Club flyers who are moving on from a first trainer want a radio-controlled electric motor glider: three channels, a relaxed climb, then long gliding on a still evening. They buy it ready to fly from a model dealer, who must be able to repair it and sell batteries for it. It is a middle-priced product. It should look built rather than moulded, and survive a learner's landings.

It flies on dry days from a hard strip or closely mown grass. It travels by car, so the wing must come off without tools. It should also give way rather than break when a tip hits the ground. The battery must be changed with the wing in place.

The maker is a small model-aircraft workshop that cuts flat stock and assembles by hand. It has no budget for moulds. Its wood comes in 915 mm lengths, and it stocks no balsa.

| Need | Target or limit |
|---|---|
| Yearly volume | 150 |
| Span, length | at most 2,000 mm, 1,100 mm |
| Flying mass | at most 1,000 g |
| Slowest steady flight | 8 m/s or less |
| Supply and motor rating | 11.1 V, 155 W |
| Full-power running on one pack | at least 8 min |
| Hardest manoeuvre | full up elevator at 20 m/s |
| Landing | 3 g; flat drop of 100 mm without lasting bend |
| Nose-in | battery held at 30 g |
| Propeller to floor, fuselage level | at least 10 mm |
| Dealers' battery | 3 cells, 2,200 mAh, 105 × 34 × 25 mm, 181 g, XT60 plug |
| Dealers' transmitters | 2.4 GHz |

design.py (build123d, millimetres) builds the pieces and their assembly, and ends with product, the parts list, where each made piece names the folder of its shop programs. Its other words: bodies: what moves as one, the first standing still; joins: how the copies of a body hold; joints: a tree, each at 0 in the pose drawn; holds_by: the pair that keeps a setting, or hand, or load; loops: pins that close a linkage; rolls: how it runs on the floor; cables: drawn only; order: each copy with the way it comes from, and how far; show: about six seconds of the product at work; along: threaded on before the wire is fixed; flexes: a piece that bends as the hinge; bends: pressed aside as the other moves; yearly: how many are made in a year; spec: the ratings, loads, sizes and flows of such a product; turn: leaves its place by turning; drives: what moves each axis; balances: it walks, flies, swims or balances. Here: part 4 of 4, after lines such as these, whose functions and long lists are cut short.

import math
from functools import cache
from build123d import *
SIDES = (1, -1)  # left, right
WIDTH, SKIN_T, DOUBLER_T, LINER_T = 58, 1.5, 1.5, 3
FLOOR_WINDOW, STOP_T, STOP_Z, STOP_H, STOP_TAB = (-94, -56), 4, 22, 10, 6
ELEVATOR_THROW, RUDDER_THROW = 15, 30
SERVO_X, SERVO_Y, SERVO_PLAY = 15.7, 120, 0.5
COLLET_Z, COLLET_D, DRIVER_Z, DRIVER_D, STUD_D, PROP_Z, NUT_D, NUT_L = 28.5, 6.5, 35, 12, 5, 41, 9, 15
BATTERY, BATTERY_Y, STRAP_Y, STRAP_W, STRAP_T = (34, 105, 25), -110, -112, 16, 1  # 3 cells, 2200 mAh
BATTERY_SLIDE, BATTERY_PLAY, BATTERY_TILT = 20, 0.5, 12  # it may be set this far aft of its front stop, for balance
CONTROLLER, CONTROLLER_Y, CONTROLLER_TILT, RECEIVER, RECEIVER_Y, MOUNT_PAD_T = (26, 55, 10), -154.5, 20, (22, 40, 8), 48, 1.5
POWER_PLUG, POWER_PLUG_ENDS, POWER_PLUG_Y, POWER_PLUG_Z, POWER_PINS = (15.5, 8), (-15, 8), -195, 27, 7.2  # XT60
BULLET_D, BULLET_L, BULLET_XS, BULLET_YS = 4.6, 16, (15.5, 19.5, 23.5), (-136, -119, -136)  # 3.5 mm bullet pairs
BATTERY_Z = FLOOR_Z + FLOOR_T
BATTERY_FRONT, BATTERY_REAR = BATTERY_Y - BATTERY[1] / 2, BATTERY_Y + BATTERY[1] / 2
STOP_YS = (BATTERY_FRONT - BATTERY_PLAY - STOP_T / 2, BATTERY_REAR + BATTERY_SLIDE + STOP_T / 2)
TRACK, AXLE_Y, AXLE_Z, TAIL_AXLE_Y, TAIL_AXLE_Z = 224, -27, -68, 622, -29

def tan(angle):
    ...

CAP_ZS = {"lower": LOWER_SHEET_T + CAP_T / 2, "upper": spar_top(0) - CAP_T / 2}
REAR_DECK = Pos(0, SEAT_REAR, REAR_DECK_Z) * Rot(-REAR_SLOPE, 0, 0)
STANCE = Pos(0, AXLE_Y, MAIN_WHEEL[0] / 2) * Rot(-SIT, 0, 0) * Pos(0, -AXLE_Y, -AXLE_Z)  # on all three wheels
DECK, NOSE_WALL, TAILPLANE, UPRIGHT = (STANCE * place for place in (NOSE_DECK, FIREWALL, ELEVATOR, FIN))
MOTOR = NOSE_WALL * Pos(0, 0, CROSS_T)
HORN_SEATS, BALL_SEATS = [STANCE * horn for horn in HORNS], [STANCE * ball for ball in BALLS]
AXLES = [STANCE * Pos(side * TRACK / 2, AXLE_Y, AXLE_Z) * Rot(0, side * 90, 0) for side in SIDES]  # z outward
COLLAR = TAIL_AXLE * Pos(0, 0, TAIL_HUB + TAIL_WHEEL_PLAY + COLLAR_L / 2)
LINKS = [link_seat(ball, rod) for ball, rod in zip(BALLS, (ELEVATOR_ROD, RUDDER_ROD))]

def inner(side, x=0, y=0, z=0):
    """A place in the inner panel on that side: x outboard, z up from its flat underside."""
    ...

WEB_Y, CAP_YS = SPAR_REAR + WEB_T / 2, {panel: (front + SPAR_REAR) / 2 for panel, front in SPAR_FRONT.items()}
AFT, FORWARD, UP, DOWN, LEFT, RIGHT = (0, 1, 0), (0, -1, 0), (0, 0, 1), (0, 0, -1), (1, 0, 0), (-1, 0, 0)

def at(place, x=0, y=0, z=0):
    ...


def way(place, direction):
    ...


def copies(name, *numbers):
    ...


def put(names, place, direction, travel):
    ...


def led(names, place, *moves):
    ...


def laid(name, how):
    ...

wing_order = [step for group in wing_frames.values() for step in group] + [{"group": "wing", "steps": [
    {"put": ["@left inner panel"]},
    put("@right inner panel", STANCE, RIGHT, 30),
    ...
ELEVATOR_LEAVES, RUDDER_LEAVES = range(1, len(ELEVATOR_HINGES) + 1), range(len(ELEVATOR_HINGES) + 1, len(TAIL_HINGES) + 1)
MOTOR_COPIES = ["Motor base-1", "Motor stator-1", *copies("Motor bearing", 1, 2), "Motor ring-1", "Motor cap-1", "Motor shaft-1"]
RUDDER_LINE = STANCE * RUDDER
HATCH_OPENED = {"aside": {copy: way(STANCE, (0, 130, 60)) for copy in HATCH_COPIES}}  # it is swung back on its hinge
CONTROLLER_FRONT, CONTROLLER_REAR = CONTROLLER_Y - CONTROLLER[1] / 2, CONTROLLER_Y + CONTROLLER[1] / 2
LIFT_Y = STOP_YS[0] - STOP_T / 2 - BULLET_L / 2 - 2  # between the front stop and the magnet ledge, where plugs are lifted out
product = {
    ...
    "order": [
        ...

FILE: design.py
        put("Fin-1", STANCE, UP, 50),
        put(copies("Fin fillet", 1, 2), STANCE * REAR_DECK, FORWARD, 110),
        *[step for k, side in enumerate(SIDES, 1) for step in (
            led([f"Servo case-{k}", f"Servo output-{k}"], STANCE, (-side * SERVO_X, 0, 0), (0, 0, 70)),
            put(copies("Servo screw", 2 * k - 1, 2 * k), STANCE, UP, 50))],
        *[step for k, name, line, leaves in ((1, "Elevator", TAILPLANE, ELEVATOR_LEAVES), (2, "Rudder", RUDDER_LINE, RUDDER_LEAVES)) for step in (
            {"group": name.lower(), "steps": [{"put": [f"{name}-1"]}, *[put([f"Hinge fixed leaf-{n}", f"Hinge moving leaf-{n}"], line, FORWARD, 15) for n in leaves]]},
            put(f"@{name.lower()}", STANCE, AFT, 30),
            {"group": f"{name.lower()} arm", "steps": [{"put": [f"{name} servo arm-1"]}, put(f"Rod connector-{k}", STANCE, UP, 10), put(f"Connector nut-{k}", STANCE, DOWN, 10)]},
            put(f"@{name.lower()} arm", STANCE, UP, 50),
            put(f"Arm screw-{k}", STANCE, UP, 40),
            laid(f"{name} pushrod-1", "threaded"),
            put(f"Rod coupler-{k}", LINKS[k - 1], RIGHT, 40),  # it is soldered on at the bench, and comes in with its rod from the tail
            put([f"Link socket-{k}", f"Link ball-{k}"], LINKS[k - 1], RIGHT, 25),
            led(f"Control horn-{k}", HORN_SEATS[k - 1], (0, 0, 1), (0, 20, 0)),
            put(f"Horn backplate-{k}", HORN_SEATS[k - 1], DOWN, 10),
            put(copies("Horn screw", 2 * k - 1, 2 * k), HORN_SEATS[k - 1], DOWN, 15),
            put(f"Link screw-{k}", BALL_SEATS[k - 1], UP, 12),
            put(f"Link nut-{k}", BALL_SEATS[k - 1], DOWN, 6),
            put(f"Connector screw-{k}", STANCE, UP, 40))],
        put("Gear strap-1", STANCE, DOWN, 20),
        put(copies("Gear screw", 1, 2, 3, 4), STANCE, DOWN, 20),
        *[step for k, axle in enumerate(AXLES, 1) for step in (
            {"group": f"wheel {k}", "steps": [{"put": [f"Axle bolt-{k}"]}, put(f"Axle washer-{2 * k - 1}", axle, DOWN, 35), put(f"Axle sleeve-{k}", axle, DOWN, 35),
                                              put([f"Main hub-{k}", f"Main tyre-{k}"], axle, DOWN, 35), put(f"Axle washer-{2 * k}", axle, DOWN, 20)]},
            put(f"@wheel {k}", axle, UP, 20),
            put(f"Axle nut-{k}", axle, DOWN, 15))],
        put("Tail leg-1", STANCE, DOWN, 15),
        put("Tail leg clamp-1", STANCE, DOWN, 6),
        put(copies("Clamp screw", 1, 2), STANCE, DOWN, 12),
        put("Tail washer-1", STANCE, LEFT, 25),
        put(["Tail hub-1", "Tail tyre-1"], STANCE, LEFT, 25),
        put("Wheel collar-1", STANCE, LEFT, 10),
        put("Collar screw-1", COLLAR, LEFT, 6),
        {"group": "motor", "steps": [{"put": MOTOR_COPIES}, put("Motor cross-1", MOTOR, DOWN, 10), put(copies("Motor screw", 1, 2, 3, 4), MOTOR, DOWN, 10)]},
        put("@motor", MOTOR, UP, 50),
        put(copies("Cross screw", 1, 2, 3, 4), MOTOR, UP, 50),
        {"group": "controller", "steps": [{"put": ["Controller sleeve-1", "Controller board-1", "Controller heat plate-1"]}, put("Mounting pad-1", STANCE, DOWN, 10)]},
        {**led("@controller", STANCE, (0, 25, 25 * tan(CONTROLLER_TILT)), (0, 0, 60)), "turn": {"at": at(STANCE, 0, CONTROLLER_FRONT, SKIN_T), "axis": LEFT, "angle": CONTROLLER_TILT}},
        *[led(f"Bullet plug-{k}", STANCE, (0, LIFT_Y - y, 0), (0, 0, 50)) for k, y in sorted(enumerate(BULLET_YS, 1), key=lambda plug: -plug[1])],
        led("Controller plug-1", STANCE, (0, LIFT_Y - POWER_PLUG_Y, 0), (0, 0, 30)),
        {"group": "battery spacer", "steps": [{"put": ["Spacer face-1"]}, put(copies("Spacer cheek", 1, 2), STANCE, FORWARD, 10)]},
        led("@battery spacer", STANCE, (0, 0, 12), (0, 42, 0), (0, 0, 60)),  # through the front former's window
        put("Mounting pad-2", STANCE, UP, 80),
        {"group": "receiver", "steps": [{"put": ["Receiver case-1", "Receiver board-1", *copies("Receiver aerial", 1, 2)]}]},
        led("@receiver", STANCE, (0, 6, 0), (0, 0, 80)),
        put(copies("Servo plug", 1, 2, 3), STANCE, UP, 70),
        {"group": "pack", "steps": [{"put": ["Battery-1"]}, put("Pull tab-1", STANCE, FORWARD, 35)]},

        {**led("@pack", STANCE, (0, -52, 52 * tan(BATTERY_TILT)), (0, 0, 40)), "turn": {"at": at(STANCE, 0, BATTERY_REAR, BATTERY_Z), "axis": RIGHT, "angle": BATTERY_TILT}},
        laid("Battery strap-1", "threaded"),  # it goes through the floor before the battery goes in, and is only closed here
        put("Balance plug-1", STANCE, UP, 20),
        {"group": "hatch", "steps": [{"put": ["Hatch-1"]}, put("Hatch frame-1", DECK, DOWN, 10), put(["Magnet-2", *copies("Small tee nut", 3, 4)], DECK, DOWN, 10)]},
        put("@hatch", DECK, UP, 15),
        put(["Hatch hinge fixed leaf-1", "Hatch hinge moving leaf-1"], DECK, UP, 10),
        put(copies("Hatch screw", 1, 2, 3, 4), DECK, UP, 10),
        *[put(copy, MOTOR, UP, 30) for copy in ("Adapter collet-1", "Adapter driver-1", "Propeller-1", "Spinner nut-1")],
        *wing_order,
        put("@wing", STANCE, UP, 40),
        *[laid(f"{level} wing band-1", "wound") for level in ("Left", "Right", "Lower", "Upper")],  # stretched from dowel to dowel
        # The pack is plugged in last of all, through the open hatch, and only for a flight.
        {**led("Battery plug-1", STANCE, (8, 0, 0), (0, LIFT_Y - POWER_PLUG_Y, 0), (0, 0, 30)), **HATCH_OPENED},
    ],
    "show": [
        {"move": {"rudder": RUDDER_THROW, "elevator": -ELEVATOR_THROW}, "seconds": 0.8},
        {"move": {"rudder": -RUDDER_THROW, "elevator": ELEVATOR_THROW}, "seconds": 1},
        {"move": {"rudder": 0, "elevator": 0, "propeller": 720}, "seconds": 1},
        {"move": {"propeller": 2520, "roll": 200, "rudder": 10}, "seconds": 1.6, "steady": True},
        {"move": {"propeller": 5400, "roll": 600, "rudder": 0, "elevator": ELEVATOR_THROW}, "seconds": 1.6, "steady": True},
    ],
    # Loads: the air on elevator and rudder at full throw and 20 m/s, the static thrust without the current limit, a landing at 3 g, and the pack in a nose-in at 30 g.
    "spec": {"size": [1803, None, None], "grams": 891, "volts": 11.1, "watts": 155, "loads": [
        {"joint": "elevator", "newtons": 4},
        {"joint": "rudder", "newtons": 3},
        {"on": "Propeller-1", "newtons": 9, "way": way(MOTOR, UP), "at": at(MOTOR, z=PROP_Z)},
        *[{"on": f"Inner upper cap-{k}", "newtons": 30, "way": way(inner(side), UP), "at": at(inner(side), side * 414, CAP_YS["inner"], CAP_ZS["upper"])} for k, side in enumerate(SIDES, 1)],
        {"on": "Battery stop-1", "newtons": 53, "way": way(STANCE, FORWARD), "at": at(STANCE, 0, STOP_YS[0], STOP_Z + STOP_H / 2)},
        {"on": "Battery floor-1", "newtons": 6, "way": DOWN, "at": at(STANCE, 0, BATTERY_Y, BATTERY_Z)},
        {"on": "Gear plate-1", "newtons": 26, "way": DOWN, "at": at(STANCE, 0, AXLE_Y, SKIN_T)}]},
}
